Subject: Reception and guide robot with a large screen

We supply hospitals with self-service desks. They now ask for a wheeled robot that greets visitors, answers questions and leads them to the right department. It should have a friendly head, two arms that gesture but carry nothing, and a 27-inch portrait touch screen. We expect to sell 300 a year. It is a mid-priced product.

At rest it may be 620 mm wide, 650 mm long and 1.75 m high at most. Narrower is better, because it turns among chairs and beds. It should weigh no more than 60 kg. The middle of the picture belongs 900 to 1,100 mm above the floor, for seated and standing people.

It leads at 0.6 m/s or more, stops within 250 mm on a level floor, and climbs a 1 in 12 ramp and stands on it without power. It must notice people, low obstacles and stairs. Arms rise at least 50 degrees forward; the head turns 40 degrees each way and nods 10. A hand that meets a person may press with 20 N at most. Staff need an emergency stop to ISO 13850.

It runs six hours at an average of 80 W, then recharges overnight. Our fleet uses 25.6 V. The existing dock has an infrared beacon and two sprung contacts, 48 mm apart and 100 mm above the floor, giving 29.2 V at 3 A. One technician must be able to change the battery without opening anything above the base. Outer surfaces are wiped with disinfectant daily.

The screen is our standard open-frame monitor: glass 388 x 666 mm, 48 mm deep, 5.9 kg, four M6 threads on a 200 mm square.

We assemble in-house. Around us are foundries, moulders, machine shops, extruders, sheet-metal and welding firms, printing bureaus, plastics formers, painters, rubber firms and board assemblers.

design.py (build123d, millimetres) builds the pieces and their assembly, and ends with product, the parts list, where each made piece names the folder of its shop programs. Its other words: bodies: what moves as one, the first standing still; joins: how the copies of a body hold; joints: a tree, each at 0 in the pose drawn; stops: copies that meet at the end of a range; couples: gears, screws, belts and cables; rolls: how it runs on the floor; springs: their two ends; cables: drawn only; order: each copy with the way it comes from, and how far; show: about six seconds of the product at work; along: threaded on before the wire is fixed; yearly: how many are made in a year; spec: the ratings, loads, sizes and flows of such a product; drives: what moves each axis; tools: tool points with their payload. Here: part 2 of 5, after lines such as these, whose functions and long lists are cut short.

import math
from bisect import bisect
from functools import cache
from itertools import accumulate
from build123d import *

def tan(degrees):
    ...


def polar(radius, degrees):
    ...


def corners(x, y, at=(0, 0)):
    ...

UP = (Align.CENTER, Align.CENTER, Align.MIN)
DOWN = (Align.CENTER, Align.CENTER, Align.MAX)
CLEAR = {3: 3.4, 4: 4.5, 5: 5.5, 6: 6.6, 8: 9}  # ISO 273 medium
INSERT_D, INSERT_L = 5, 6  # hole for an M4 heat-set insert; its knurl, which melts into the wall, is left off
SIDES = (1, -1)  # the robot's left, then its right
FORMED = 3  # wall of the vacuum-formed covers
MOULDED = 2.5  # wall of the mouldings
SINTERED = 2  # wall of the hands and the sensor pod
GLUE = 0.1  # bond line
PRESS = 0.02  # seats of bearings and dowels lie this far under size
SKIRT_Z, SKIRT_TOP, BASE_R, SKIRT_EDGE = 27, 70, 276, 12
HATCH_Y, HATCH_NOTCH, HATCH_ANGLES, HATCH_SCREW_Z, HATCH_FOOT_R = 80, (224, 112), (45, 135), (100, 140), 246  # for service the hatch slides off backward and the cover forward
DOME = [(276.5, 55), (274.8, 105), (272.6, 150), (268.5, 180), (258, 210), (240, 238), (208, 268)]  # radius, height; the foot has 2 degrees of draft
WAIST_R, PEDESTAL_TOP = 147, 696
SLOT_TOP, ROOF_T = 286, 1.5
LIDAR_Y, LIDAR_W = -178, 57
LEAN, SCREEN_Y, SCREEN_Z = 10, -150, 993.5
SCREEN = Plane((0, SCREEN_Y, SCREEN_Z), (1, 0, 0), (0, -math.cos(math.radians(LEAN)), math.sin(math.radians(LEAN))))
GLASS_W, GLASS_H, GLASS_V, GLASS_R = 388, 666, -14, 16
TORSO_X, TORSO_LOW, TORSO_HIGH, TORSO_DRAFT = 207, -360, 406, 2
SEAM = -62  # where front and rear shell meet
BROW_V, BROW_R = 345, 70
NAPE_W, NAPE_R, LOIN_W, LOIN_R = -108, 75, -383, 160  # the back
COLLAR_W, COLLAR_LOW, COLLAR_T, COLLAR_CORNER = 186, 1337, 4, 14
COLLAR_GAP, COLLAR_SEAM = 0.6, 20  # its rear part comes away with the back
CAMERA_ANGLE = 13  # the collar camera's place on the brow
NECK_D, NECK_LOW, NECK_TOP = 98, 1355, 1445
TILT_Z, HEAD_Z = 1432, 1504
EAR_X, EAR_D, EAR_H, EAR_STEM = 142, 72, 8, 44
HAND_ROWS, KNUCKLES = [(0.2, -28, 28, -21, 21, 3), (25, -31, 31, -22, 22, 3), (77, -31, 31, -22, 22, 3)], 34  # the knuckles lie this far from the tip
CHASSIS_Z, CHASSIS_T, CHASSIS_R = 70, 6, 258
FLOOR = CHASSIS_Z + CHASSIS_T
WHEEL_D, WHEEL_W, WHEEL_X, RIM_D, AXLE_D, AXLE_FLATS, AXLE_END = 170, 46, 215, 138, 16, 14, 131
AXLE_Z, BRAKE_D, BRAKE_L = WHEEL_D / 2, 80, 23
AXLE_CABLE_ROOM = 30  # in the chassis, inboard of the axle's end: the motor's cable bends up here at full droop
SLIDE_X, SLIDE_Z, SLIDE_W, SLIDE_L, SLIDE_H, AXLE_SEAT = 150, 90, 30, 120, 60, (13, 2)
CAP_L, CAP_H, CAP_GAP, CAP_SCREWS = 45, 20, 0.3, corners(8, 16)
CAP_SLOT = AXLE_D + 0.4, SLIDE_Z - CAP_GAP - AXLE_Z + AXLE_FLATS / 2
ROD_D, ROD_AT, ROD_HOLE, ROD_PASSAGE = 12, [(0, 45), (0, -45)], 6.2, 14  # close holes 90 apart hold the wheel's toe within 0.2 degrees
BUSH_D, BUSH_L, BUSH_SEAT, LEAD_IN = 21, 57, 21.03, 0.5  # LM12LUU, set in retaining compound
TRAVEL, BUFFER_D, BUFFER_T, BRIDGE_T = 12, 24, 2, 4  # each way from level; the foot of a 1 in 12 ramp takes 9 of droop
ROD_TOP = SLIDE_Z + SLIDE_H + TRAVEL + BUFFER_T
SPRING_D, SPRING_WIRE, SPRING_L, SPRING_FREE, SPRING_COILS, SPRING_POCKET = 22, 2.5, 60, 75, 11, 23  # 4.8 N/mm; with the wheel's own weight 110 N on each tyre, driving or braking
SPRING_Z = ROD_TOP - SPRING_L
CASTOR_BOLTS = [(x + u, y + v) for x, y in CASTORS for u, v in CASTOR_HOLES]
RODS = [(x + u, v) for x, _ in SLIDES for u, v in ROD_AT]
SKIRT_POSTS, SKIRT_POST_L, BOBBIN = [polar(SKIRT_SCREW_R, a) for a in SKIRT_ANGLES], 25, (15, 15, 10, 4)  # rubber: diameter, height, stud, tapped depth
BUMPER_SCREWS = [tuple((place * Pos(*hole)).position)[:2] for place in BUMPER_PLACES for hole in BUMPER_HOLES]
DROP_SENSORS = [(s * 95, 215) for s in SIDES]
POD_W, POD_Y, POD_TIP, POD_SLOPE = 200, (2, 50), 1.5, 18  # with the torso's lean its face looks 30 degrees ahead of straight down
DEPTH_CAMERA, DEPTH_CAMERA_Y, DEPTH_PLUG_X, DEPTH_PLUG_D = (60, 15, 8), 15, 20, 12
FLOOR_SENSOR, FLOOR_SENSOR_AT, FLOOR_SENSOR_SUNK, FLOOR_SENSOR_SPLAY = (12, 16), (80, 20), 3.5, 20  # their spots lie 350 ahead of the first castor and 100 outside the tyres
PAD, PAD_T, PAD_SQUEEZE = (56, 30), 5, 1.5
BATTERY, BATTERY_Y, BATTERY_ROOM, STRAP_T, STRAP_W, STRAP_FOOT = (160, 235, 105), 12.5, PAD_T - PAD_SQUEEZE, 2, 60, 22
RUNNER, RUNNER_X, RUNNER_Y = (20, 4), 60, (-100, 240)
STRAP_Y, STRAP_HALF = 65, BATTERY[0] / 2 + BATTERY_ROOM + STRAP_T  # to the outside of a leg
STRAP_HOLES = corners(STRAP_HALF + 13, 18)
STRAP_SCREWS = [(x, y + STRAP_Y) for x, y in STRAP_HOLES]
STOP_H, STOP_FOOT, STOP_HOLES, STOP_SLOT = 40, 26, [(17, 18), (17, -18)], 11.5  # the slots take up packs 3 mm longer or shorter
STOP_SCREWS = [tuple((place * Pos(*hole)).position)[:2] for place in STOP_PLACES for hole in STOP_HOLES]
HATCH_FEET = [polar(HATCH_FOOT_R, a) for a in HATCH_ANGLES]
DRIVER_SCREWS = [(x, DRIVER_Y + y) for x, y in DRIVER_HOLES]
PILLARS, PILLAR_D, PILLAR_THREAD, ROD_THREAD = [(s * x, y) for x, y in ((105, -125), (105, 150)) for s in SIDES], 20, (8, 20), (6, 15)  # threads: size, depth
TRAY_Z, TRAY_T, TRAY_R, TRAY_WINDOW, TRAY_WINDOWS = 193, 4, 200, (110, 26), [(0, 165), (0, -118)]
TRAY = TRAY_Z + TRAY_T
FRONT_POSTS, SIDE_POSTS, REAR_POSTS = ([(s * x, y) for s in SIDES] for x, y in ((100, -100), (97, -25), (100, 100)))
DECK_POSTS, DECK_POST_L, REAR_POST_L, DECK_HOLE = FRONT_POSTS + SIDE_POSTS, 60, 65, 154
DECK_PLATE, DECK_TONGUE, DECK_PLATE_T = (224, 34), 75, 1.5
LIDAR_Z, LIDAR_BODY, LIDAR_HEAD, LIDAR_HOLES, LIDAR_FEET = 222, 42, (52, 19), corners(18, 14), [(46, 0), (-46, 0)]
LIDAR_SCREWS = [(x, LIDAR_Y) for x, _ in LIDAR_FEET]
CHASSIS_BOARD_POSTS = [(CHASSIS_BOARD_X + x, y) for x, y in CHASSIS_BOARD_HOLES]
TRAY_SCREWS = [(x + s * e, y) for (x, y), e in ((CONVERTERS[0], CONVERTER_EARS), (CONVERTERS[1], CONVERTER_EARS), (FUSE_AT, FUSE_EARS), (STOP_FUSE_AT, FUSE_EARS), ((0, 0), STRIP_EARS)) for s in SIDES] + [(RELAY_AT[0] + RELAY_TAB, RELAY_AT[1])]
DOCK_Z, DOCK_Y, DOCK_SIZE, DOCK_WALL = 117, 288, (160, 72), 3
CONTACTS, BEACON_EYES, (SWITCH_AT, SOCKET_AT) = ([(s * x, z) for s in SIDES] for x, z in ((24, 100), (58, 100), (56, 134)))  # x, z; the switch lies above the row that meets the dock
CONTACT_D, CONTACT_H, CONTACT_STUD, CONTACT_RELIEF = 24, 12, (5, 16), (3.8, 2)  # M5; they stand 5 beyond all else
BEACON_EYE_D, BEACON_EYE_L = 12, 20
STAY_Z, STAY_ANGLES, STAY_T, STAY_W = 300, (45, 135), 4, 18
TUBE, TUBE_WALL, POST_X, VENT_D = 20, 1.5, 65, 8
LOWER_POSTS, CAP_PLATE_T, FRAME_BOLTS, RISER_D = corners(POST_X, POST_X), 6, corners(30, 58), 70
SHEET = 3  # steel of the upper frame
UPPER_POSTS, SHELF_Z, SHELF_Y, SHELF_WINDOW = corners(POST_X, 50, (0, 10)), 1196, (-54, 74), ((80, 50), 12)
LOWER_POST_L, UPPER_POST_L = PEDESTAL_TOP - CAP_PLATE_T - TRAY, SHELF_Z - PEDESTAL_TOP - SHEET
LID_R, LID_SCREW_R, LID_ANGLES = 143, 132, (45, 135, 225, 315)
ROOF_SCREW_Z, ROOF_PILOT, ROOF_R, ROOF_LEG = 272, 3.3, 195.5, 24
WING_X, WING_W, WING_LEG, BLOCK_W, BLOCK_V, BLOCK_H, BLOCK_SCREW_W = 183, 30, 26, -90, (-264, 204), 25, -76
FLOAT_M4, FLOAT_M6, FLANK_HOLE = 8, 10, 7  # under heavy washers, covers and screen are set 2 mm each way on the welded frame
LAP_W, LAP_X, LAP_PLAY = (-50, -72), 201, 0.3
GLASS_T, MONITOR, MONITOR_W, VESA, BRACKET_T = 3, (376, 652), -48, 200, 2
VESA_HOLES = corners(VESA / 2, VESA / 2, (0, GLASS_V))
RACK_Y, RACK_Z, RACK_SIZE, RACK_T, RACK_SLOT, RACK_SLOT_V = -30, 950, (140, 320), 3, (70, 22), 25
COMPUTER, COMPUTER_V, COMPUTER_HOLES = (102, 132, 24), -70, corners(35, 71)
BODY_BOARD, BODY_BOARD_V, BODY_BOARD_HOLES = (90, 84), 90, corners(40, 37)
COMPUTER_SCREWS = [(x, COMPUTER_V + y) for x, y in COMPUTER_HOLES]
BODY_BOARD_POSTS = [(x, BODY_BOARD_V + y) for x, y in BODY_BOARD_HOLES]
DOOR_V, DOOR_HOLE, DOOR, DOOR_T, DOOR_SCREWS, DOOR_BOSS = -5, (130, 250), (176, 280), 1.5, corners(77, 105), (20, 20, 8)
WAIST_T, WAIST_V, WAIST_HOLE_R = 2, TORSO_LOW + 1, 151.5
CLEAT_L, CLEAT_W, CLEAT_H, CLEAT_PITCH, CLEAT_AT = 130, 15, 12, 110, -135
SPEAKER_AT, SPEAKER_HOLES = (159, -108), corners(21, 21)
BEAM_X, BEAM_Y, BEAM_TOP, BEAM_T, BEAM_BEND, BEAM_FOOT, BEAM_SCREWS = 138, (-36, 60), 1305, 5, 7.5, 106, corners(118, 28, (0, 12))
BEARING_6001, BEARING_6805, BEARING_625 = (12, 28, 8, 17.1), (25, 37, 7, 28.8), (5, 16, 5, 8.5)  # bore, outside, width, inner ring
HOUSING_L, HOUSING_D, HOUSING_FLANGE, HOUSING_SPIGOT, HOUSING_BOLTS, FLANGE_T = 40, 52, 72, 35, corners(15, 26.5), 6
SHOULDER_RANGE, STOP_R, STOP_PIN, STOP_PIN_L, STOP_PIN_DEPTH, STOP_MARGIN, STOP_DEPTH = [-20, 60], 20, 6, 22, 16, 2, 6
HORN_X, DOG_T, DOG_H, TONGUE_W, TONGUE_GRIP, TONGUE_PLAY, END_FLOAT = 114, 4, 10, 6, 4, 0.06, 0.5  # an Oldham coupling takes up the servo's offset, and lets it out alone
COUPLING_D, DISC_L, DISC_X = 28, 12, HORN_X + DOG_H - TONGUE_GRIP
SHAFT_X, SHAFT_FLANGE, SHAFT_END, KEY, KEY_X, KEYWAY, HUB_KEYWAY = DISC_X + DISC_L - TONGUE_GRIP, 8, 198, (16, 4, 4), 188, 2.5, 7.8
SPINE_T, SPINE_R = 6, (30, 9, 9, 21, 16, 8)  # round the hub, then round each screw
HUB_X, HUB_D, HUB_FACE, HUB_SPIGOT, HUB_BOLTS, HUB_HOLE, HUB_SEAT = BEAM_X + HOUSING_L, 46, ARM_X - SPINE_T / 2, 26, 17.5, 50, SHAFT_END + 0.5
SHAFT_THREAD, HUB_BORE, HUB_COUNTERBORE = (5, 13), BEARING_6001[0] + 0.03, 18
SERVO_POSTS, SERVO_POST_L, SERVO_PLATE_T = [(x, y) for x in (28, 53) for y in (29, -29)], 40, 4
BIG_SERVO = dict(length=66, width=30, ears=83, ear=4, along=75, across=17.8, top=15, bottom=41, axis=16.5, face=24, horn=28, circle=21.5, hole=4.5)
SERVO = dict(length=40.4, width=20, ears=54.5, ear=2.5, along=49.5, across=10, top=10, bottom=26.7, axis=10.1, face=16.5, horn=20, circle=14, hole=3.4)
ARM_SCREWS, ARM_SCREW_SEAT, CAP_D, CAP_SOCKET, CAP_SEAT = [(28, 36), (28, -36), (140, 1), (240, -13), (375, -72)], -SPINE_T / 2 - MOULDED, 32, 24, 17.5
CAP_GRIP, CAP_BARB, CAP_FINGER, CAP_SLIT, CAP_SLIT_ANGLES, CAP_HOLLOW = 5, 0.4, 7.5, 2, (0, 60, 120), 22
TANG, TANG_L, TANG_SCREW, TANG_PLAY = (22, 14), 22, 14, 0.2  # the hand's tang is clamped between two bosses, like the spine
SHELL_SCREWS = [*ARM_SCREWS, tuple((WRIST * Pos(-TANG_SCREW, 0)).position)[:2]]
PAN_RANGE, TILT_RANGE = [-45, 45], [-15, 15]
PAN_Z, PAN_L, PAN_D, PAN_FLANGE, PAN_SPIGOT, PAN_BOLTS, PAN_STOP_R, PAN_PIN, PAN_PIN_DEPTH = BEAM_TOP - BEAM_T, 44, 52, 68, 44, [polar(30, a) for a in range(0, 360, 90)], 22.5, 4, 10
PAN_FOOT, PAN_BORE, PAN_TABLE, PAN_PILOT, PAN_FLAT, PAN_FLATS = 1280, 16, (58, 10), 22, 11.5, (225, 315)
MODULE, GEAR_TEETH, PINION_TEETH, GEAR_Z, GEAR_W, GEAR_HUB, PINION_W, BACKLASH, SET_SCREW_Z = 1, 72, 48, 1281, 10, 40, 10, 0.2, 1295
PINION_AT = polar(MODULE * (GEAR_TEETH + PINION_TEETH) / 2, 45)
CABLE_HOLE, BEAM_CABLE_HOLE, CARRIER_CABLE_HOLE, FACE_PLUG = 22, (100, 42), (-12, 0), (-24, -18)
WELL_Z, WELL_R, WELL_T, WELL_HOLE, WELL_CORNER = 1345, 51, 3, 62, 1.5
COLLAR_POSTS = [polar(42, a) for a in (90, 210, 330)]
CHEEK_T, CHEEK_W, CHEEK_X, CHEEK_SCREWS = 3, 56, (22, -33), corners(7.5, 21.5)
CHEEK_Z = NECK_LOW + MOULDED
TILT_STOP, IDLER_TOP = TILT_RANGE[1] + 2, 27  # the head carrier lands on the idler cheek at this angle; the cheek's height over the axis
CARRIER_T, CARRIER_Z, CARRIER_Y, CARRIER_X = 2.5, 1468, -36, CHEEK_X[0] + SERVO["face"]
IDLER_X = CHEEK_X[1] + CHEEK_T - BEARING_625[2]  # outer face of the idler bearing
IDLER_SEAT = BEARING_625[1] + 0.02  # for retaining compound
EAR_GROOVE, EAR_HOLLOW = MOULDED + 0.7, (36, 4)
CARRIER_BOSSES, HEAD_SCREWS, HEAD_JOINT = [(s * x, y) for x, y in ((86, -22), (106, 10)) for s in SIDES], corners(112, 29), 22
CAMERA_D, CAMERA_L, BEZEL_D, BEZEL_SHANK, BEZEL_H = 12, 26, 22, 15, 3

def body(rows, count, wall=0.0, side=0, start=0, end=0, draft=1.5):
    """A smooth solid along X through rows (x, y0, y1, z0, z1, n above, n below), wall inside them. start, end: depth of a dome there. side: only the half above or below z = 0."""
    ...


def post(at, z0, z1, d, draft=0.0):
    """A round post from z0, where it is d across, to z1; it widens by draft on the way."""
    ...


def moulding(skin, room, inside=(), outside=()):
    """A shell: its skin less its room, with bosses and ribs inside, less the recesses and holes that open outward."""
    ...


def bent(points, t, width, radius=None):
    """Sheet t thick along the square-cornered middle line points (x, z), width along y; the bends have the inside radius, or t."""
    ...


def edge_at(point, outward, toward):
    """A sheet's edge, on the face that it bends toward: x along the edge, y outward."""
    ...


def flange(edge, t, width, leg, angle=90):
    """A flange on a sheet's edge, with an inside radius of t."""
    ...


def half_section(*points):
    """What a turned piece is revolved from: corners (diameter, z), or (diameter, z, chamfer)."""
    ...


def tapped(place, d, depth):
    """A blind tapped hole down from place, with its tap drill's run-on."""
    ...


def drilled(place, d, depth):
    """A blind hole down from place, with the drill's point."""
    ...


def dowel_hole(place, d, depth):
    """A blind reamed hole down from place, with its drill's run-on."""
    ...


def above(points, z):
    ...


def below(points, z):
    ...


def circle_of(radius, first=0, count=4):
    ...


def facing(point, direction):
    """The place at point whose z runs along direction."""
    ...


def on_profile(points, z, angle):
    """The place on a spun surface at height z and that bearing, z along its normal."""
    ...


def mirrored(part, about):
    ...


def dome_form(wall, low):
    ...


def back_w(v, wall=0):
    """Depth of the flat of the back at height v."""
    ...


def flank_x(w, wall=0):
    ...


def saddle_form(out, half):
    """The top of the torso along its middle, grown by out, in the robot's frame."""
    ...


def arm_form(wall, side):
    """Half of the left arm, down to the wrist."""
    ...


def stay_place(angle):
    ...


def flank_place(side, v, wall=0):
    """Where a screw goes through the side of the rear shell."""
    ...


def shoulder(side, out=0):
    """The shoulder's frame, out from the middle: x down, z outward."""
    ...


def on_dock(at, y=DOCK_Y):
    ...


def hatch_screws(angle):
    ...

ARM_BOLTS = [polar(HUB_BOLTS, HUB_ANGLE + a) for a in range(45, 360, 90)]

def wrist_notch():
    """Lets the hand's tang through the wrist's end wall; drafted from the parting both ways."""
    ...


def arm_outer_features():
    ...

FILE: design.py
def arm_inner_features():
    tubes = [post(p, -SPINE_T / 2, -40, 11, 0.6) & arm_form(MOULDED / 2, -1) for p in SHELL_SCREWS]
    bores = [post(p, ARM_SCREW_SEAT, -40, 7.2, 0.6).fuse(post(p, ARM_SCREW_SEAT, -SPINE_T / 2, 3.8)) for p in SHELL_SCREWS]
    return arm_form(0, -1), arm_form(MOULDED, -1).fuse(wrist_notch(), post((0, 0), -10, -30, HUB_D + 1, -1)), tubes, bores


@cache
def make_left_arm_outer():
    return moulding(*arm_outer_features())


@cache
def make_left_arm_inner():
    return moulding(*arm_inner_features())


def make_right_arm_outer():
    return mirrored(make_left_arm_outer(), Plane.XZ)


def make_right_arm_inner():
    return mirrored(make_left_arm_inner(), Plane.XZ)


def grasp(grow):
    """The room between thumb and fingers; behind the thumb the palm is open."""
    with BuildPart() as room:
        with BuildSketch(Plane.XZ) as profile:
            Polygon((13, -11), (13, 7), (50, 7), (68, -8), (68, -30), (50, -30), (50, -11), align=None)
            fillet(profile.vertices().group_by(Axis.X)[0], 8.5)
            fillet(profile.vertices().sort_by_distance((50, 7))[0], 25)
            fillet(profile.vertices().sort_by_distance((50, -11))[0], 6)
            offset(amount=grow)
        extrude(amount=40, both=True)
        with BuildSketch(Plane.XY.offset(grow - 4)):
            with Locations((22 - grow, -4 - grow)):
                RectangleRounded(40 + 2 * grow, 60, 12 + grow, align=(Align.MIN, Align.MIN))
        extrude(amount=-30)
    return room.part


def hand_form(wall):
    with BuildPart() as form:
        add(body([(*r, r[5]) for r in HAND_ROWS], 26, wall, end=KNUCKLES))
        add(grasp(wall), mode=Mode.SUBTRACT)
    return form.part


@cache
def make_left_hand():
    """A rigid, hollow mitten with its fingers curled in and its thumb in front; the arm's last screw goes through its tang."""
    wrist = Plane.YZ.offset(HAND_ROWS[0][0] + 2 * SINTERED)
    with BuildPart() as hand:
        add(hand_form(0))
        add(hand_form(SINTERED).split(wrist, Keep.TOP), mode=Mode.SUBTRACT)
        with BuildSketch(wrist):  # the powder comes out beside the tang
            with GridLocations(TANG[0] + 14, 0, 2, 1):
                Circle(4)
        extrude(amount=-10, mode=Mode.SUBTRACT)
        with Locations((1, 0, 0)):
            Box(MOULDED + 3, TANG[0], TANG[1], align=(Align.MAX, Align.CENTER, Align.CENTER))
            Box(TANG_L + 1, TANG[0], SPINE_T, align=(Align.MAX, Align.CENTER, Align.CENTER))
        with Locations((-TANG_SCREW, 0, 0)):
            Hole(3.8 / 2)
    return hand.part


def make_right_hand():
    return mirrored(make_left_hand(), Plane.XZ)


def camera_place(out):
    """On the brow, out from the torso's skin."""
    y, z = math.sin(math.radians(CAMERA_ANGLE)), math.cos(math.radians(CAMERA_ANGLE))
    return SCREEN.location * facing((0, BROW_V + (BROW_R + out) * y, (BROW_R + out) * z - BROW_R), (0, y, z))


def collar_forms(gap):
    """The outer form of collar and nape, and all that lies under them."""
    with BuildPart() as outer:
        add(saddle_form(GLUE + COLLAR_T, COLLAR_W / 2))
        split(bisect_by=Plane.XY.offset(COLLAR_LOW - 20))
        fillet([e for e in outer.edges() if abs(e.center().X) > COLLAR_W / 2 - 0.1 and e.center().Z > COLLAR_LOW - 19], 3)
    with BuildPart() as under:
        with BuildSketch(Plane.XZ):
            with Locations((0, COLLAR_LOW + COLLAR_CORNER)):
                Rectangle(300, 100, align=(Align.CENTER, Align.MAX))
            with Locations((0, COLLAR_LOW)):
                RectangleRounded(COLLAR_W + 1, 100, COLLAR_CORNER + 0.5, align=(Align.CENTER, Align.MIN), mode=Mode.SUBTRACT)
        extrude(amount=150, both=True)
        add(saddle_form(gap, 150))
    return outer.part, under.part


def collar_share(grow):
    """What is the collar's and not the nape's: the front, and a rim round the well."""
    with BuildPart() as share:
        with BuildSketch(Plane.XY.offset(COLLAR_LOW + 40)):
            with Locations((0, COLLAR_SEAM + grow)):
                Rectangle(300, 150, align=(Align.CENTER, Align.MAX))
            Circle(WELL_R + WELL_T + 1.3 + grow)
        extrude(amount=20, taper=1)
        extrude(share.faces().sort_by(Axis.Z)[0], amount=70, taper=-1)
    return share.part


def well_form(wall):
    with BuildPart() as well:
        add(post((0, 0), WELL_Z + wall, WELL_Z + 70, 2 * (WELL_R + WELL_T - wall), 1))
        fillet(well.faces().sort_by(Axis.Z)[0].edges(), WELL_CORNER + WELL_T - wall)
    return well.part


def collar_features():
    """The collar's outer form, all that lies under it and its well, and the room in the well."""
    outer, saddle = collar_forms(COLLAR_GAP)
    with BuildPart() as under:
        add(saddle)
        add(well_form(0), mode=Mode.SUBTRACT)
        fillet(under.edges(Select.NEW), WELL_CORNER)
    room = well_form(WELL_T).fuse(post((0, 0), WELL_Z, WELL_Z + 4, WELL_HOLE), *(post(p, WELL_Z, WELL_Z + 4, CLEAR[4]) for p in COLLAR_POSTS))
    return outer & collar_share(0), under.part, room


def make_collar():
    outer, under, room = collar_features()
    with BuildPart() as collar:
        add(moulding(outer, under, [], [room]))
        with Locations(camera_place(COLLAR_T / 2)):
            Cylinder(BEZEL_SHANK / 2, 12, mode=Mode.SUBTRACT)
    return collar.part


def nape_features():
    return *collar_forms(GLUE), collar_share(COLLAR_GAP)


def make_nape():
    outer, under, share = nape_features()
    return moulding(outer, under, [], [share])


def neck_features():
    holes = [post(p, -1, MOULDED, CLEAR[4]) for p in CHEEK_SCREWS] + [post((0, 0), -1, MOULDED, PAN_PILOT + 0.2)]
    forms = []
    for wall, past in ((0, 0), (MOULDED, 1)):
        with BuildPart() as cup:
            add(post((0, 0), wall, NECK_TOP - NECK_LOW + past, NECK_D - 2 * wall, 1.1))
            fillet(cup.faces().sort_by(Axis.Z)[0].edges(), 4 - wall)
        forms.append(cup.part)
    return *forms, [], holes


def make_neck_sleeve():
    return moulding(*neck_features())


def dock_panel_features():
    """Bonded on the hatch, with the dock's contacts and beacon receivers, the charging socket and the main switch."""
    forms = []
    for wall in (0, DOCK_WALL):
        with BuildPart() as tub:
            with BuildSketch(Plane.XZ.offset(wall - DOCK_Y)):
                with Locations((0, DOCK_Z)):
                    RectangleRounded(DOCK_SIZE[0] - 2 * wall, DOCK_SIZE[1] - 2 * wall, 14 - wall)
            extrude(amount=40, taper=-1.5)
            fillet(tub.faces().sort_by(Axis.Y)[-1].edges(), DOCK_WALL + 0.6 - wall)
        forms.append(tub.part)
    holes = [on_dock(at) * post((0, 0), 1, -DOCK_WALL, d) for points, d in ((CONTACTS, CLEAR[5]), (BEACON_EYES, BEACON_EYE_D + GLUE), ([SWITCH_AT], 19.4), ([SOCKET_AT], 16.4)) for at in points]
    return *forms, holes


def make_dock_panel():
    skin, room, holes = dock_panel_features()
    return moulding(skin, room, [], [dome_form(-GLUE, SKIRT_TOP), *holes])


def pod_face(x, y):
    """On the pod's sloping face, looking out."""
    return Location((x, y, POD_TIP + (POD_Y[1] - y) * tan(POD_SLOPE)), (-POD_SLOPE, 0, 0))


def floor_sensor_place(side):
    return pod_face(side * FLOOR_SENSOR_AT[0], FLOOR_SENSOR_AT[1]) * Rot(0, side * FLOOR_SENSOR_SPLAY, 0) * Pos(0, 0, -FLOOR_SENSOR_SUNK)


def pod_form(wall):
    rear, front = POD_Y
    with BuildPart() as form:
        with BuildSketch():
            with Locations((0, (rear + front) / 2)):
                RectangleRounded(POD_W - 2 * wall, front - rear - 2 * wall, 6 - wall)
        extrude(amount=30)
        split(bisect_by=Plane(pod_face(0, 0)).offset(-wall), keep=Keep.BOTTOM)
    return form.part


def make_sensor_pod():
    """A hollow wedge under the hem, which aims the depth camera and both floor sensors."""
    (length, width, depth), camera, sensors = DEPTH_CAMERA, pod_face(0, DEPTH_CAMERA_Y), [floor_sensor_place(s) for s in SIDES]
    with BuildPart() as pod:
        add(pod_form(0))
        add(pod_form(SINTERED), mode=Mode.SUBTRACT)
        with Locations(camera * Pos(0, width / 2 + SINTERED)):
            Box(length + 2 * SINTERED, 2 * width, depth + SINTERED, align=(Align.CENTER, Align.MAX, Align.MAX))
        add([place * post((0, 0), 12, -FLOOR_SENSOR[1], FLOOR_SENSOR[0] + 2 * SINTERED) for place in sensors])
        add(pod_form(0), mode=Mode.INTERSECT)
        with Locations(camera):
            Box(length + 0.4, width + 0.4, 2 * depth, mode=Mode.SUBTRACT)
        add(camera * post((DEPTH_PLUG_X, 0), 0, -30, DEPTH_PLUG_D), mode=Mode.SUBTRACT)
        add([place * post((0, 0), 0, z, d) for place in sensors for z, d in ((-30, FLOOR_SENSOR[0] + 0.3), (12, FLOOR_SENSOR[0] - 2))], mode=Mode.SUBTRACT)
    return pod.part


# ======================================================================== Blocks bonded into the covers
# They are bonded in a jig that holds them by their inserts, and the cover by its trimmed edges.
def seam_strip_outline():
    """Its corners (x, w): it lies on the front shell's flank, and tapers inside the rear shell's."""
    front, rear = LAP_W
    return [(LAP_X, front), (flank_x(front, FORMED), front), (flank_x(SEAM, FORMED), SEAM), (flank_x(rear, FORMED) - LAP_PLAY, rear + 2), (LAP_X + 1.2, rear), (LAP_X, rear)]


SEAM_STRIP_L = BLOCK_V[1] - BLOCK_V[0] - BLOCK_H - 2 * GLUE


def make_seam_strip():
    """Laps the torso's seam from block to block, and spaces the two."""
    with BuildPart() as strip:
        with BuildSketch(Plane.XZ):
            Polygon(*seam_strip_outline(), align=None)
        extrude(amount=SEAM_STRIP_L / 2, both=True)
    return strip.part


def seam_block_outline():
    with BuildSketch(Plane.XZ) as outline:
        Polygon(*((flank_x(w, FORMED), w) for w in (-14, SEAM, BLOCK_W)), (WING_X - 9, BLOCK_W), (WING_X - 9, -70), (193, -52), (195, -14), align=None)
        fillet(outline.vertices().sort_by_distance((193, -52))[0], 6)
    return outline.sketch


def make_seam_block():
    """Bonded in the front shell; takes the frame's screw from behind and the rear shell's from the side."""
    with BuildPart() as block:
        extrude(seam_block_outline(), amount=BLOCK_H / 2, both=True)
        add([drilled(place, INSERT_D, 9) for place in (flank_place(1, 0, FORMED), facing((WING_X, 0, BLOCK_W), (0, 0, -1)))], mode=Mode.SUBTRACT)
    return block.part


def make_cleat():
    with BuildPart() as cleat:
        Box(CLEAT_L, CLEAT_W, CLEAT_H, align=UP)
        with GridLocations(CLEAT_PITCH, 0, 2, 1):
            Hole(INSERT_D / 2)
    return cleat.part


def cleat_place(side):
    """In the screen's frame, against the rear shell's side, z up the glass."""
    way = Vector(side, 0, -tan(TORSO_DRAFT)).normalized()
    return Plane(Vector(side * flank_x(CLEAT_AT), WAIST_V + WAIST_T, CLEAT_AT) - way * (FORMED + CLEAT_W / 2), (side * tan(TORSO_DRAFT), 0, 1), (0, 1, 0)).location


def cleat_screws():
    return [((spot := (cleat_place(1) * Pos(s * CLEAT_PITCH / 2, 0)).position).X, spot.Z) for s in SIDES]


def make_door_boss():
    with BuildPart() as boss:
        Box(*DOOR_BOSS, align=DOWN)
        Hole(INSERT_D / 2)
    return boss.part


def pedestal_block_outline():
    with BuildSketch() as outline:
        Circle(WAIST_R - FORMED)
        with Locations((LID_SCREW_R - 8, 0)):
            Rectangle(40, 32, align=(Align.MIN, Align.CENTER), mode=Mode.INTERSECT)
    return outline.sketch


def make_pedestal_block():
    with BuildPart() as block:
        extrude(pedestal_block_outline(), amount=-BLOCK_H)
        add(drilled(Pos(LID_SCREW_R, 0), INSERT_D, 9), mode=Mode.SUBTRACT)
    return block.part


# ======================================================================== Running gear
def make_chassis():
    with BuildPart() as chassis:
        with BuildSketch() as plate:
            Circle(CHASSIS_R)
            for inner, width in ((WHEEL_X - WHEEL_W / 2 - 5, WHEEL_D + 12), (SLIDE_X + SLIDE_W / 2, BRAKE_D + 6), (AXLE_END - AXLE_CABLE_ROOM, CAP_L + 11)):  # for tyre, brake, and axle cap with cable
                for s in SIDES:
                    with Locations((s * CHASSIS_R, 0)):
                        RectangleRounded(2 * (CHASSIS_R - inner), width, 6, mode=Mode.SUBTRACT)
            add(holed((CASTOR_BOLTS, CLEAR[6]), (RODS, ROD_HOLE), (PILLARS, CLEAR[8]), (DROP_SENSORS, 18.5), (BUMPER_SCREWS, 3), (SKIRT_POSTS + DRIVER_SCREWS, 4), (STRAP_SCREWS + STOP_SCREWS + HATCH_FEET, 5)), mode=Mode.SUBTRACT)
        extrude(amount=CHASSIS_T)
    return chassis.part


def make_wheel_slide():
    """Carries a hub motor straight up and down, so that drive and brake leave the tyre's load alone. The axle's seat lies just above its origin."""
    with BuildPart() as slide:
        Box(SLIDE_W, SLIDE_L, SLIDE_H, align=UP)
        Box(SLIDE_W, *AXLE_SEAT, align=UP, mode=Mode.SUBTRACT)
        with Locations(above(ROD_AT, SLIDE_H)):
            CounterBoreHole(ROD_PASSAGE / 2, BUSH_SEAT / 2, BUSH_L)
            Cone(BUSH_SEAT / 2, BUSH_SEAT / 2 + LEAD_IN, LEAD_IN, align=DOWN, mode=Mode.SUBTRACT)
        with Locations((0, 0, SPRING_Z - SLIDE_Z)):
            Cylinder(SPRING_POCKET / 2, SLIDE_H, align=UP, mode=Mode.SUBTRACT)
        add([tapped(place, 5, 12) for place in below(CAP_SCREWS, 0)], mode=Mode.SUBTRACT)
    return slide.part


def make_axle_cap():
    """Presses the axle's lower flat up, and stands off the slide by CAP_GAP; the wheel comes out from below."""
    with BuildPart() as cap:
        Box(SLIDE_W, CAP_L, CAP_H, align=DOWN)
        Box(SLIDE_W, *CAP_SLOT, align=DOWN, mode=Mode.SUBTRACT)
        with Locations(CAP_SCREWS):
            Hole(CLEAR[5] / 2)
    return cap.part


def tapped_rod(d, length, thread, depth):
    with BuildPart() as rod:
        revolve(half_section((0, 0), (d, 0, 0.5), (d, length, 0.5), (0, length)), Axis.Z)
        add([tapped(Pos(0, 0, length), thread, depth), tapped(Rot(180, 0, 0), thread, depth)], mode=Mode.SUBTRACT)
    return rod.part


def make_guide_rod():
    return tapped_rod(ROD_D, ROD_TOP - FLOOR, *ROD_THREAD)


def make_pillar():
    return tapped_rod(PILLAR_D, TRAY_Z - FLOOR, *PILLAR_THREAD)


def make_spring_bridge():
    """Ties the tops of two guide rods, and seats the spring."""
    with BuildPart() as bridge:
        with BuildSketch():
            RectangleRounded(SLIDE_W, SLIDE_L, 6)
            add(holed((ROD_AT, CLEAR[6])), mode=Mode.SUBTRACT)
        extrude(amount=BRIDGE_T)
    return bridge.part


def make_suspension_spring():
    with BuildPart() as spring:
        Cylinder(SPRING_D / 2, SPRING_L, align=UP)
        Hole(SPRING_D / 2 - SPRING_WIRE)
    return spring.part


def make_buffer():
    with BuildPart() as buffer:
        Cylinder(BUFFER_D / 2, BUFFER_T, align=UP)
        Hole(ROD_D / 2)
    return buffer.part


def make_battery_pad():
    """Foam with a slip film, on the front stop and inside the strap; it takes up the size of the pack."""
    with BuildPart() as pad:
        with BuildSketch():
            RectangleRounded(*PAD, 4)
        extrude(amount=PAD_T)
    return pad.part


def make_battery_runner():
    with BuildPart() as runner:
        with Locations((0, RUNNER_Y[0])):
            Box(RUNNER[0], RUNNER_Y[1] - RUNNER_Y[0], RUNNER[1], align=(Align.CENTER, Align.MIN, Align.MIN))
    return runner.part


def hat(half, high, foot, t, width):
    """A top-hat section: half and high to its outside."""
    x, z = half - t / 2, high - t / 2
    return bent([(-half - foot, t / 2), (-x, t / 2), (-x, z), (x, z), (x, t / 2), (half + foot, t / 2)], t, width)


def make_battery_strap():
    """A bridge that the battery slides under, out through the hatch once the rear stop is off."""
    with BuildPart() as strap:
        add(hat(STRAP_HALF, RUNNER[1] + BATTERY[2] + BATTERY_ROOM + STRAP_T, STRAP_FOOT, STRAP_T, STRAP_W))
        with Locations(STRAP_HOLES):
            Hole(CLEAR[5] / 2)
    return strap.part


def make_battery_stop():
    with BuildPart() as stop:
        add(bent([(STRAP_T / 2, STOP_H), (STRAP_T / 2, STRAP_T / 2), (STRAP_T + STOP_FOOT, STRAP_T / 2)], STRAP_T, STRAP_W))
        with BuildSketch():
            with Locations(STOP_HOLES):
                SlotOverall(STOP_SLOT, CLEAR[5])
        extrude(amount=STRAP_T, mode=Mode.SUBTRACT)
    return stop.part


def make_lidar_bracket():
    with BuildPart() as bracket:
        add(hat(32, LIDAR_Z - TRAY, STRAP_FOOT, STRAP_T, 44))
        with Locations(LIDAR_FEET):
            Hole(CLEAR[4] / 2)
        with Locations(LIDAR_HOLES):
            Hole(CLEAR[3] / 2)
    return bracket.part


def make_dock_contact():
    (d, length), (neck, relief) = CONTACT_STUD, CONTACT_RELIEF
    with BuildPart() as contact:
        revolve(half_section((0, -length), (d, -length, 0.6), (d, -relief), (neck, -relief), (neck, 0), (CONTACT_D, 0), (CONTACT_D, CONTACT_H, 1), (0, CONTACT_H)), Axis.Z)
    return contact.part


# ======================================================================== Frames
def holed(*groups):
    """Groups of round holes, each (points, diameter)."""
    with BuildSketch() as holes:
        for points, d in groups:
            with Locations(points):
                Circle(d / 2)
    return holes.sketch


def window(size, radius=None):
    """A way for cables; without a radius, a slot."""
    with BuildSketch() as opening:
        RectangleRounded(*size, radius) if radius else SlotOverall(*size)
    return opening.sketch


def make_tray():
    with BuildPart() as tray:
        with BuildSketch():
            Circle(TRAY_R)
            with Locations(TRAY_WINDOWS):
                add(window(TRAY_WINDOW), mode=Mode.SUBTRACT)
            add(holed((PILLARS, CLEAR[8]), (LOWER_POSTS, VENT_D), (DECK_POSTS + REAR_POSTS, CLEAR[6]), (TRAY_SCREWS + LIDAR_SCREWS, 4), (CHASSIS_BOARD_POSTS, 3)), mode=Mode.SUBTRACT)
        extrude(amount=TRAY_T)
    return tray.part


def make_deck_plate():
    """Closes the cover's channel behind the lidar."""
    rear = -DECK_HOLE / 2 - 1
    with BuildPart() as plate:
        with BuildSketch():
            with Locations((0, rear)):
                RectangleRounded(*DECK_PLATE, 8, align=(Align.CENTER, Align.MAX))
                RectangleRounded(DECK_TONGUE, rear - LIDAR_Y - LIDAR_W / 2 - 1, 4, align=(Align.CENTER, Align.MAX))
            add(holed((FRONT_POSTS, CLEAR[6])), mode=Mode.SUBTRACT)
        extrude(amount=DECK_PLATE_T)
    return plate.part


def square_tube(length):
    with BuildPart() as tube:
        with BuildSketch():
            RectangleRounded(TUBE, TUBE, 2 * TUBE_WALL)
            RectangleRounded(TUBE - 2 * TUBE_WALL, TUBE - 2 * TUBE_WALL, TUBE_WALL, mode=Mode.SUBTRACT)
        extrude(amount=length)
    return tube.part


def make_lower_post():
    with BuildPart() as column:
        add(square_tube(LOWER_POST_L))
        with Locations(facing((0, -TUBE / 2, ROOF_SCREW_Z - TRAY), (0, -1, 0))):
            Hole(ROOF_PILOT / 2, TUBE_WALL + 1)
    return column.part


def make_upper_post():
    return square_tube(UPPER_POST_L)


def make_cap_plate():
    with BuildPart() as plate:
        with BuildSketch():
            RectangleRounded(2 * POST_X + TUBE, 2 * POST_X + TUBE, 3)
            add(holed(([(0, 0)], RISER_D), (FRAME_BOLTS, 6)), mode=Mode.SUBTRACT)
        extrude(amount=CAP_PLATE_T)
    return plate.part


def make_slot_roof():
    """Roofs the lidar's slot; its flanges close the slot's back round the frame."""
    t, front, flank, back = ROOF_T, -POST_X - TUBE / 2 - 2 * ROOF_T, DECK_HOLE / 2 + 2 * ROOF_T, -0.5 - 2 * ROOF_T
    with BuildPart() as roof:
        with BuildSketch():
            Circle(ROOF_R)
            split(bisect_by=Plane.XZ.offset(-back))
            Rectangle(2 * flank, -2 * front, mode=Mode.SUBTRACT)
        extrude(amount=t)
        add(flange(edge_at((0, front, 0), (0, 1, 0), (0, 0, -1)), t, DECK_HOLE - 2, ROOF_LEG))
        for s in SIDES:
            add(flange(edge_at((s * flank, -27, 0), (-s, 0, 0), (0, 0, -1)), t, 42, ROOF_LEG))
            add(flange(edge_at((s * 137, back, 0), (0, 1, 0), (0, 0, -1)), t, 110, ROOF_LEG))
        with Locations([facing((s * POST_X, front, ROOF_SCREW_Z - SLOT_TOP), (0, -1, 0)) for s in SIDES]):
            Hole(CLEAR[4] / 2, 4)
    return roof.part


def stay(floor, foot_r, foot_d, wall, leg, screws):
    """Stands on floor along x, and leans its leg against the inside of a cover at the place wall."""
    t, face = STAY_T, Plane(wall)
    root = face.origin.X + ((face.origin.Z - floor - 2 * t) * face.z_dir.Z - 2 * t) / face.z_dir.X
    with BuildPart() as angle:
        with BuildSketch(Plane.XY.offset(floor)):
            with Locations((root, 0)):
                Rectangle(root - foot_r + 12, STAY_W, align=(Align.MAX, Align.CENTER))
            add(holed(([(foot_r, 0)], CLEAR[foot_d])), mode=Mode.SUBTRACT)
        extrude(amount=t)
        add(flange(edge_at((root, 0, floor + t), (1, 0, 0), (0, 0, 1)), t, STAY_W, leg, 90 + math.degrees(math.asin(face.z_dir.Z))))
        with Locations(screws):
            Hole(4 / 2, FORMED + t + 1)
    return angle.part


def make_rear_stay():
    return stay(TRAY + REAR_POST_L, math.hypot(*REAR_POSTS[0]), 6, stay_place(0) * Pos(0, 0, -FORMED - 0.25), 40, [stay_place(0)])


def make_hatch_stay():
    return stay(FLOOR, HATCH_FOOT_R, 5, on_profile(DOME, sum(HATCH_SCREW_Z) / 2, 0) * Pos(0, 0, -FORMED - 0.45), 63, hatch_screws(0))


def wing_y(z):
    """Where a wing's bend begins, if its centre lies at height z."""
    return SCREEN_Y + (2 * SHEET - BLOCK_W + (z - SCREEN_Z) * SCREEN.z_dir.Z) / -SCREEN.z_dir.Y


def wings(z, way, v):
    """Two flanges, bent up or down from the face at z until they lie behind the seam blocks at v."""
    with BuildPart() as pair:
        for s in SIDES:
            add(flange(edge_at((s * WING_X, wing_y(z + way * SHEET), z), (0, -1, 0), (0, 0, way)), SHEET, WING_W, WING_LEG, 90 + way * LEAN))
        with Locations([SCREEN.location * Pos(s * WING_X, v, BLOCK_W) for s in SIDES]):
            Hole(FLOAT_M4 / 2, SHEET + 1)
    return pair.part


def make_frame_lid():
    with BuildPart() as lid:
        with BuildSketch(Plane.XY.offset(PEDESTAL_TOP)):
            Circle(LID_R)
            with Locations((0, wing_y(PEDESTAL_TOP + 2 * SHEET))):
                Rectangle(2 * WING_X + WING_W, 36, align=(Align.CENTER, Align.MIN))
            add(holed(([(0, 0)], RISER_D + 10), (FRAME_BOLTS, CLEAR[6]), ([polar(LID_SCREW_R, a) for a in LID_ANGLES], FLOAT_M4), (UPPER_POSTS, VENT_D)), mode=Mode.SUBTRACT)
        extrude(amount=SHEET)
        add(wings(PEDESTAL_TOP + SHEET, 1, BLOCK_V[0]))
    return lid.part


def make_shelf():
    with BuildPart() as shelf:
        with BuildSketch(Plane.XY.offset(SHELF_Z)):
            with Locations((0, sum(SHELF_Y) / 2)):
                RectangleRounded(2 * (BEAM_X + 10), SHELF_Y[1] - SHELF_Y[0], 10)
            with Locations((0, wing_y(SHELF_Z - SHEET))):
                Rectangle(2 * WING_X + WING_W, 36, align=(Align.CENTER, Align.MIN))
            with Locations((0, sum(SHELF_Y) / 2)):
                add(window(*SHELF_WINDOW), mode=Mode.SUBTRACT)
            add(holed((BEAM_SCREWS, CLEAR[5])), mode=Mode.SUBTRACT)
        extrude(amount=SHEET)
        add(wings(SHELF_Z, -1, BLOCK_V[1]))
    return shelf.part

def make_left_screen_bracket():
    """In the screen's frame. Its web is welded to the outside of a front post."""
    t, length = BRACKET_T, VESA + 32
    root = POST_X + TUBE / 2 + 2 * t
    with BuildPart() as bracket:
        with BuildSketch(Plane.XY.offset(MONITOR_W)):
            with Locations((root, GLASS_V)):
                Rectangle(VESA / 2 + 14 - root, length, align=(Align.MIN, Align.CENTER))
            add(holed((VESA_HOLES, FLOAT_M6)), mode=Mode.SUBTRACT)  # VESA 200
        extrude(amount=-t)
        add(flange(edge_at((root, GLASS_V, MONITOR_W - t), (-1, 0, 0), (0, 0, -1)), t, length, 110))
        split(bisect_by=Plane(SCREEN.location.inverse() * Plane.XZ.offset(-RACK_Y).location))
    return bracket.part


def make_right_screen_bracket():
    return mirrored(make_left_screen_bracket(), Plane.YZ)


def make_rack_plate():
    with BuildPart() as rack:
        with BuildSketch():
            RectangleRounded(*RACK_SIZE, 5)
            with Locations((0, RACK_SLOT_V)):
                add(window(RACK_SLOT), mode=Mode.SUBTRACT)  # for the screen's cables
            for v, size in ((COMPUTER_V, (76, 112)), (BODY_BOARD_V, (60, 60))):
                with Locations((0, v)):
                    RectangleRounded(*size, 8, mode=Mode.SUBTRACT)
            add(holed((COMPUTER_SCREWS + BODY_BOARD_POSTS, 3)), mode=Mode.SUBTRACT)
        extrude(amount=-RACK_T)
    return rack.part


def make_door():
    with BuildPart() as door:
        with BuildSketch():
            RectangleRounded(*DOOR, 12)
            with Locations((0, 75), (0, -75)):
                with GridLocations(0, 11, 1, 6):
                    SlotOverall(100, 4, mode=Mode.SUBTRACT)
            add(holed((DOOR_SCREWS, CLEAR[4])), mode=Mode.SUBTRACT)
        extrude(amount=DOOR_T)
    return door.part


def make_waist_plate():
    """Closes half of the torso's underside round the pedestal; x across, y the depth from the glass."""
    wall, centre = FORMED + 1, (SCREEN_Y + WAIST_V * SCREEN.y_dir.Y) / -SCREEN.z_dir.Y
    rear = back_w(WAIST_V + WAIST_T, wall)
    with BuildPart() as plate:
        with BuildSketch() as outline:
            Polygon((1, rear), (flank_x(rear, wall), rear), (flank_x(SEAM, wall), SEAM - 0.5), (45, SEAM - 0.5), (45, centre), (1, centre), align=None)
            fillet(outline.vertices().sort_by_distance((flank_x(rear, wall), rear))[0], LOIN_R - FORMED)
            with Locations((0, centre)):
                Circle(WAIST_HOLE_R, mode=Mode.SUBTRACT)
            with Locations(SPEAKER_AT):
                for k, length in enumerate((24, 38, 42, 38, 24)):
                    with Locations((0, (k - 2) * 7)):
                        SlotOverall(length, 3.5, mode=Mode.SUBTRACT)
            add(holed((cleat_screws(), CLEAR[4]), ([(SPEAKER_AT[0] + x, SPEAKER_AT[1] + y) for x, y in SPEAKER_HOLES], CLEAR[3])), mode=Mode.SUBTRACT)
        extrude(amount=WAIST_T / 2, both=True)
    return plate.part


# ======================================================================== Shoulders
def servo_middle(servo):
    return servo["length"] / 2 - servo["axis"]


def ear_holes(servo):
    return corners(servo["along"] / 2, servo["across"] / 2, (servo_middle(servo), 0))


def horn_holes(servo):
    return circle_of(servo["circle"] / 2, 45)


def servo_seat(servo, thread):
    """The window and the tapped holes for a servo."""
    with BuildSketch() as seat:
        with Locations((servo_middle(servo), 0)):
            RectangleRounded(servo["length"] + 0.6, servo["width"] + 0.6, 1)
        add(holed((ear_holes(servo), thread)))
    return seat.sketch


PAN_SERVO = Location((*PINION_AT, BEAM_TOP + SERVO["ear"]), (180, 0, 0))


def make_shoulder_beam():
    x, top, low = BEAM_X + BEAM_T / 2, BEAM_TOP - BEAM_T / 2, SHELF_Z + SHEET + BEAM_T / 2
    with BuildPart() as beam:
        with Locations((0, sum(BEAM_Y) / 2)):
            add(bent([(-BEAM_FOOT, low), (-x, low), (-x, top), (x, top), (x, low), (BEAM_FOOT, low)], BEAM_T, BEAM_Y[1] - BEAM_Y[0], BEAM_BEND))
        with BuildSketch(Plane.XY.offset(BEAM_TOP)):
            add(holed(([(0, 0)], PAN_SPIGOT), (PAN_BOLTS + COLLAR_POSTS, 4), ([BEAM_CABLE_HOLE], CABLE_HOLE)))
            with Locations(PINION_AT):
                add(servo_seat(SERVO, 3))
        extrude(amount=-BEAM_T, mode=Mode.SUBTRACT)
        with BuildSketch([shoulder(s, BEAM_X) for s in SIDES]):
            add(holed(([(0, 0)], HOUSING_SPIGOT), (HOUSING_BOLTS + SERVO_POSTS, 4)))
        extrude(amount=BEAM_T, mode=Mode.SUBTRACT)
        with Locations(above(BEAM_SCREWS, low)):
            Hole(5 / 2, BEAM_T)
    return beam.part


def make_servo_plate():
    with BuildPart() as plate:
        with BuildSketch():
            with Locations((servo_middle(BIG_SERVO), 0)):
                RectangleRounded(88, 70, 5)
            add(servo_seat(BIG_SERVO, 4), mode=Mode.SUBTRACT)
            add(holed((SERVO_POSTS, CLEAR[4])), mode=Mode.SUBTRACT)
        extrude(amount=-SERVO_PLATE_T)
    return plate.part


def bearing_housing(bearing, length, body_d, flange_d, hole, bolts):
    """A flanged housing with a seat in each end and a shoulder between them."""
    _, outside, width, _ = bearing
    seat, land, spigot, back = outside - PRESS, outside - 3, hole - 0.3, BEAM_T + FLANGE_T
    with BuildPart() as housing:
        revolve(half_section((seat, 0, 0.5), (spigot, 0, 0.5), (spigot, BEAM_T), (flange_d, BEAM_T, 0.5), (flange_d, back, 0.5), (body_d, back), (body_d, length, 0.5), (seat, length, 0.5),
                             (seat, length - width), (land, length - width), (land, width), (seat, width)), Axis.Z)
        with Locations(above(bolts, back)):
            Hole(CLEAR[4] / 2, FLANGE_T)
    return housing.part


def stop_slot(radius, pin, middle, joint_range, outward=0):
    """The arc that a stop pin runs in: the joint's range and a margin. outward opens it to the rim."""
    half = (joint_range[1] - joint_range[0]) / 2 + STOP_MARGIN - math.degrees(0.5 / radius)
    with BuildSketch() as slot:
        for r in {radius, radius + outward}:
            SlotArc(Edge.make_circle(r, start_angle=middle - half, end_angle=middle + half), pin + 1)
        if outward:
            with Locations([Rot(0, 0, middle + s * half) * Pos(radius + outward / 2, 0) for s in SIDES]):
                Rectangle(outward, pin + 1)
    return slot.sketch


def hub_notch():
    return stop_slot(STOP_R, STOP_PIN, 0, SHOULDER_RANGE, 4)


def make_shoulder_housing():
    with BuildPart() as housing:
        add(bearing_housing(BEARING_6001, HOUSING_L, HOUSING_D, HOUSING_FLANGE, HOUSING_SPIGOT, HOUSING_BOLTS))
        add(dowel_hole(Pos(STOP_R, 0, HOUSING_L), STOP_PIN, STOP_PIN_DEPTH), mode=Mode.SUBTRACT)
    return housing.part


def ring_land(bearing):
    """Diameter of a face that touches the inner ring only."""
    return math.floor(bearing[3] - 0.3)


def spacer(bearing, housing_length):
    bore, length = bearing[0] + 0.2, housing_length - 2 * bearing[2]
    with BuildPart() as sleeve:
        revolve(half_section((bore, 0, 0.3), (ring_land(bearing), 0), (ring_land(bearing), length), (bore, length, 0.3)), Axis.Z)
    return sleeve.part


def make_shoulder_spacer():
    return spacer(BEARING_6001, HOUSING_L)


def key_slot():
    with BuildSketch() as slot:
        SlotOverall(*KEY[:2])  # DIN 6885 A
    return slot.sketch


def key_plane():
    """The keyway's floor, on the shoulder shaft."""
    return Plane((KEYWAY - BEARING_6001[0] / 2, 0, KEY_X - SHAFT_X), (0, 0, 1), (-1, 0, 0))


def beside_tongue(z0, z1, angle=0):
    """What is milled from an end of the coupling to leave its tongue."""
    with BuildPart() as waste:
        with BuildSketch(Plane.XY.offset(z0)):
            Circle(COUPLING_D)
            Rectangle(2 * COUPLING_D + 1, TONGUE_W - TONGUE_PLAY, rotation=angle, mode=Mode.SUBTRACT)
        extrude(amount=z1 - z0)
    return waste.part


def make_horn_dog():
    with BuildPart() as dog:
        Cylinder(COUPLING_D / 2, DOG_H, align=UP)
        add(beside_tongue(DOG_T, DOG_H, 90), mode=Mode.SUBTRACT)
        with Locations(horn_holes(BIG_SERVO)):
            Hole(CLEAR[3] / 2)
    return dog.part


def make_coupling_disc():
    """Slides on the dog's tongue one way and on the shaft's the other."""
    with BuildPart() as disc:
        Cylinder(COUPLING_D / 2, DISC_L, align=UP)
        Box(TONGUE_W, COUPLING_D + 1, TONGUE_GRIP + END_FLOAT, align=UP, mode=Mode.SUBTRACT)
        with Locations((0, 0, DISC_L)):
            Box(COUPLING_D + 1, TONGUE_W, TONGUE_GRIP + END_FLOAT, align=DOWN, mode=Mode.SUBTRACT)
    return disc.part


def make_shoulder_shaft():
    d, land, seat, end = BEARING_6001[0], ring_land(BEARING_6001) - 1, BEAM_X - SHAFT_X, SHAFT_END - SHAFT_X
    with BuildPart() as shaft:
        revolve(half_section((0, 0), (COUPLING_D, 0, 0.5), (COUPLING_D, SHAFT_FLANGE, 0.5), (land, SHAFT_FLANGE), (land, seat), (d, seat), (d, end, 0.8), (0, end)), Axis.Z)
        add(beside_tongue(0, TONGUE_GRIP + END_FLOAT), mode=Mode.SUBTRACT)
        add(tapped(Pos(0, 0, end), *SHAFT_THREAD), mode=Mode.SUBTRACT)
        with BuildSketch(key_plane()):
            add(key_slot())
        extrude(amount=KEY[2], mode=Mode.SUBTRACT)
    return shaft.part


def make_arm_hub():
    bore, land, face, seat = HUB_BORE, ring_land(BEARING_6001) + 1, HUB_FACE - HUB_X, HUB_SEAT - HUB_X
    with BuildPart() as hub:
        revolve(half_section((bore, 0, 0.3), (land, 0), (land, 1), (HUB_D, 1, 0.5), (HUB_D, face, 0.5), (HUB_SPIGOT, face), (HUB_SPIGOT, face + 3, 0.5), (HUB_COUNTERBORE, face + 3, 0.5), (HUB_COUNTERBORE, seat), (bore, seat)), Axis.Z)
        Box(HUB_KEYWAY, KEY[1], seat, align=(Align.MAX, Align.CENTER, Align.MIN), mode=Mode.SUBTRACT)
        add([tapped(p, 4, 10) for p in above(circle_of(HUB_BOLTS, 45), face)], mode=Mode.SUBTRACT)
        extrude(hub_notch(), amount=1 + STOP_DEPTH, mode=Mode.SUBTRACT)
    return hub.part


def make_arm_spine():
    """Bolted to the hub, and clamped between the bosses of the arm's two shells."""
    eyes = list(zip([(0, 0), *ARM_SCREWS], SPINE_R))
    with BuildPart() as spine:
        with BuildSketch():
            for run in (eyes[:4], eyes[3:5], eyes[4:]):
                with BuildSketch():
                    for at, radius in run:
                        with Locations(at):
                            Circle(radius)
                    make_hull()
            add(holed(([(0, 0)], HUB_SPIGOT + 0.3), (ARM_BOLTS, CLEAR[4]), (ARM_SCREWS, 3.8)), mode=Mode.SUBTRACT)
        extrude(amount=SPINE_T / 2, both=True)
    return spine.part


def make_shoulder_cap():
    """Six fingers snap into the arm; their 45 degree backs let go when the cap is prised up."""
    neck, barb = CAP_SOCKET - 0.2, CAP_SOCKET + 2 * CAP_BARB
    ramp = -CAP_GRIP - (barb - neck) / 2
    with BuildPart() as cap:
        revolve(half_section((0, 6), (CAP_HOLLOW, 6), (CAP_HOLLOW, -CAP_FINGER), (neck - 0.6, -CAP_FINGER), (barb, ramp - 0.5), (barb, ramp), (neck, -CAP_GRIP), (neck, 0), (CAP_D, 0), (CAP_D, 10), (0, 10)), Axis.Z)
        fillet(cap.faces().sort_by(Axis.Z)[-1].edges(), 6)
        for angle in CAP_SLIT_ANGLES:
            Box(CAP_D, CAP_SLIT, CAP_FINGER, rotation=(0, 0, angle), align=DOWN, mode=Mode.SUBTRACT)
    return cap.part


# ======================================================================== Neck
def make_pan_housing():
    with BuildPart() as housing:
        add(bearing_housing(BEARING_6805, PAN_L, PAN_D, PAN_FLANGE, PAN_SPIGOT, PAN_BOLTS))
        add(dowel_hole(Pos(-PAN_STOP_R, 0, PAN_L), PAN_PIN, PAN_PIN_DEPTH), mode=Mode.SUBTRACT)
    return housing.part


def make_pan_spacer():
    return spacer(BEARING_6805, PAN_L)


def make_pan_shaft():
    """Hollow for the head's cables; its origin lies on the table."""
    (table, thick), d, land, foot = PAN_TABLE, BEARING_6805[0], ring_land(BEARING_6805), PAN_FOOT - NECK_LOW
    seat = PAN_Z + PAN_L - NECK_LOW
    with BuildPart() as shaft:
        revolve(half_section((PAN_BORE, foot, 1), (d, foot, 0.8), (d, seat), (land, seat), (land, -thick), (table, -thick, 0.5), (table, 0, 0.5), (PAN_PILOT, 0), (PAN_PILOT, MOULDED, 0.5), (PAN_BORE, MOULDED, 1)), Axis.Z)
        with Locations(CHEEK_SCREWS):
            Hole(4 / 2, thick)
        with BuildSketch(Plane.XY.offset(-thick)):
            add(stop_slot(PAN_STOP_R, PAN_PIN, 180, PAN_RANGE))
        extrude(amount=thick, mode=Mode.SUBTRACT)
        with Locations([Location((*polar(PAN_FLAT, a), foot), (0, 0, a)) for a in PAN_FLATS]):
            Box(4, 14, PAN_Z - 1 - PAN_FOOT, align=(Align.MIN, Align.CENTER, Align.MIN), mode=Mode.SUBTRACT)
    return shaft.part


def tip_diameter(teeth):
    return MODULE * (teeth + 2)


def gear_outline(teeth):
    """Involute teeth of 20 degrees, the first on the x axis."""
    pitch = MODULE * teeth / 2
    base, root, tip = pitch * math.cos(math.radians(20)), pitch - 1.25 * MODULE, pitch + MODULE

    def half_angle(r):
        roll = math.acos(base / r)
        return math.degrees((math.pi * MODULE - BACKLASH) / (4 * pitch) + tan(20) - math.radians(20) - math.tan(roll) + roll)

    step, radii = 360 / teeth, (root, pitch, tip)
    with BuildSketch() as outline:
        with BuildLine():
            for a in (k * step for k in range(teeth)):
                for s in SIDES:
                    ThreePointArc([polar(r, a + s * half_angle(r)) for r in radii])
                Line(polar(tip, a - half_angle(tip)), polar(tip, a + half_angle(tip)))
                Line(polar(root, a + half_angle(root)), polar(root, a + step - half_angle(root)))
        make_face()
    return outline.sketch


def set_screw_place(angle, radius):
    return facing((*polar(radius, angle), SET_SCREW_Z - GEAR_Z), (*polar(1, angle), 0))


def pan_gear_blank():
    bore, land, top, rim = BEARING_6805[0] + 0.04, ring_land(BEARING_6805), PAN_Z - GEAR_Z, tip_diameter(GEAR_TEETH)
    with BuildPart() as blank:
        revolve(half_section((bore, 0, 0.5), (rim, 0), (rim, GEAR_W), (GEAR_HUB, GEAR_W), (GEAR_HUB, top - 1, 0.5), (land, top - 1), (land, top), (bore, top, 0.3)), Axis.Z)
        with Locations([set_screw_place(a, GEAR_HUB / 2) for a in PAN_FLATS]):
            Hole(4 / 2, 10)
    return blank.part


def make_pan_gear():
    with BuildPart() as gear:
        extrude(gear_outline(GEAR_TEETH), amount=PAN_Z - GEAR_Z)
        add(pan_gear_blank(), mode=Mode.INTERSECT)
    return gear.part


def pan_pinion_blank():
    with BuildPart() as blank:
        Cylinder(tip_diameter(PINION_TEETH) / 2, PINION_W, align=UP)
        Hole(6 / 2)  # for the horn's screw
        with Locations(horn_holes(SERVO)):
            Hole(CLEAR[3] / 2)
    return blank.part


def make_pan_pinion():
    with BuildPart() as pinion:
        extrude(gear_outline(PINION_TEETH), amount=PINION_W)
        add(pan_pinion_blank(), mode=Mode.INTERSECT)
    return pinion.part


def tilt_place(x, side=1):
    """On the tilt axis: x down, z along the axis toward that side."""
    return Plane((x, 0, TILT_Z), (0, 0, -1), (side, 0, 0)).location


def cheek(outside, side, top, crown, openings, eaves=CHEEK_Z + 20 - TILT_Z):
    """An angle that stands on the neck's floor, with its outer face at x = outside. It narrows from eaves to top, both over the tilt axis."""
    t, low = CHEEK_T, CHEEK_Z + CHEEK_T / 2
    with BuildPart() as angle:
        add(bent([(side * 2, low), (outside - side * t / 2, low), (outside - side * t / 2, TILT_Z + top)], t, CHEEK_W))
        with BuildSketch(tilt_place(outside, side)):
            Polygon((-top, crown), (-eaves, CHEEK_W / 2), (-top, CHEEK_W / 2), align=None)
            mirror(about=Plane.XZ)
            add(openings)
        extrude(amount=-t, mode=Mode.SUBTRACT)
        with BuildSketch(Plane.XY.offset(CHEEK_Z)):
            add(holed((CHEEK_SCREWS, CLEAR[4]), ([(0, 0)], PAN_PILOT)))
        extrude(amount=t, mode=Mode.SUBTRACT)
    return angle.part


def make_servo_cheek():
    return cheek(CHEEK_X[0], 1, 20, 14, servo_seat(SERVO, 3))


def make_idler_cheek():
    """Its two upper slopes are the head's hard stops."""
    ridge = (CARRIER_Z - CARRIER_T - TILT_Z) / math.cos(math.radians(TILT_STOP))  # where the slopes would meet
    return cheek(CHEEK_X[1], -1, IDLER_TOP, (ridge - IDLER_TOP) / tan(TILT_STOP), holed(([(0, 0)], IDLER_SEAT)), ridge - CHEEK_W / 2 * tan(TILT_STOP))


def make_idler_pin():
    bore, _, width, _ = BEARING_625
    reach = CARRIER_X + IDLER_X
    with BuildPart() as pin:
        revolve(half_section((3, 0), (ring_land(BEARING_625), 0), (ring_land(BEARING_625), reach), (bore, reach), (bore, reach + width + 1, 0.4), (3, reach + width + 1)), Axis.Z)
    return pin.part


def make_head_carrier():
    t, half, depth, rise = CARRIER_T, CARRIER_X - CARRIER_T, 28, CARRIER_Z - 2 * CARRIER_T - TILT_Z
    bosses, foot = [(x, HEAD_Z + y) for x, y in CARRIER_BOSSES], CARRIER_Z + t + 6
    (low_x, low_z), (high_x, high_z) = bosses[::2]
    front = edge_at((0, CARRIER_Y + 2 * t, CARRIER_Z), (0, -1, 0), (0, 0, 1))
    with BuildPart() as carrier:
        with BuildSketch(Plane.XY.offset(CARRIER_Z)):
            with Locations((0, CARRIER_Y + 2 * t)):
                Rectangle(2 * half, depth - CARRIER_Y - 2 * t, align=(Align.CENTER, Align.MIN))
            add(holed((CHEEK_SCREWS, 8), ([CARRIER_CABLE_HOLE], CABLE_HOLE)), mode=Mode.SUBTRACT)  # for the driver, and the cables
        extrude(amount=-t)
        for s, holes in ((1, ((horn_holes(SERVO), CLEAR[3]), ([(0, 0)], 6))), (-1, (([(0, 0)], CLEAR[3]),))):
            add(flange(edge_at((s * half, 0, CARRIER_Z - t), (s, 0, 0), (0, 0, -1)), t, 44, 4))
            with BuildSketch(tilt_place(s * CARRIER_X, s)):
                Polygon((-rise + 4, -22), (0, -12), (0, 12), (-rise + 4, 22), align=None)
                Circle(12)
                add(holed(*holes), mode=Mode.SUBTRACT)
            extrude(amount=t)
        add(flange(front, t, 2 * half, 6))
        with BuildSketch(Plane.XZ.offset(-CARRIER_Y)):
            Polygon((0, foot), (half, foot), (low_x, low_z - 8), (low_x + 7, low_z - 4), (high_x + 7, high_z - 4), (high_x - 4, high_z + 7), (half + 10, low_z + 16), (0, low_z + 16), align=None)
            mirror(about=Plane.YZ)
            with Locations(bosses):
                Circle(9)
                Circle(CLEAR[4] / 2, mode=Mode.SUBTRACT)
        extrude(amount=-t)
    return carrier.part


def make_ear_cap():
    """Its groove is trapped between the halves of the head."""
    groove, (bore, floor) = EAR_GROOVE, EAR_HOLLOW
    with BuildPart() as ear:
        revolve(half_section((0, EAR_H), (0, floor), (bore, floor), (bore, -groove - 2), (50, -groove - 2, 0.5), (50, -groove), (EAR_STEM, -groove), (EAR_STEM, 0), (EAR_D, 0), (EAR_D, EAR_H)), Axis.Z)
        fillet(ear.faces().sort_by(Axis.Z)[-1].edges(), 6)
    return ear.part
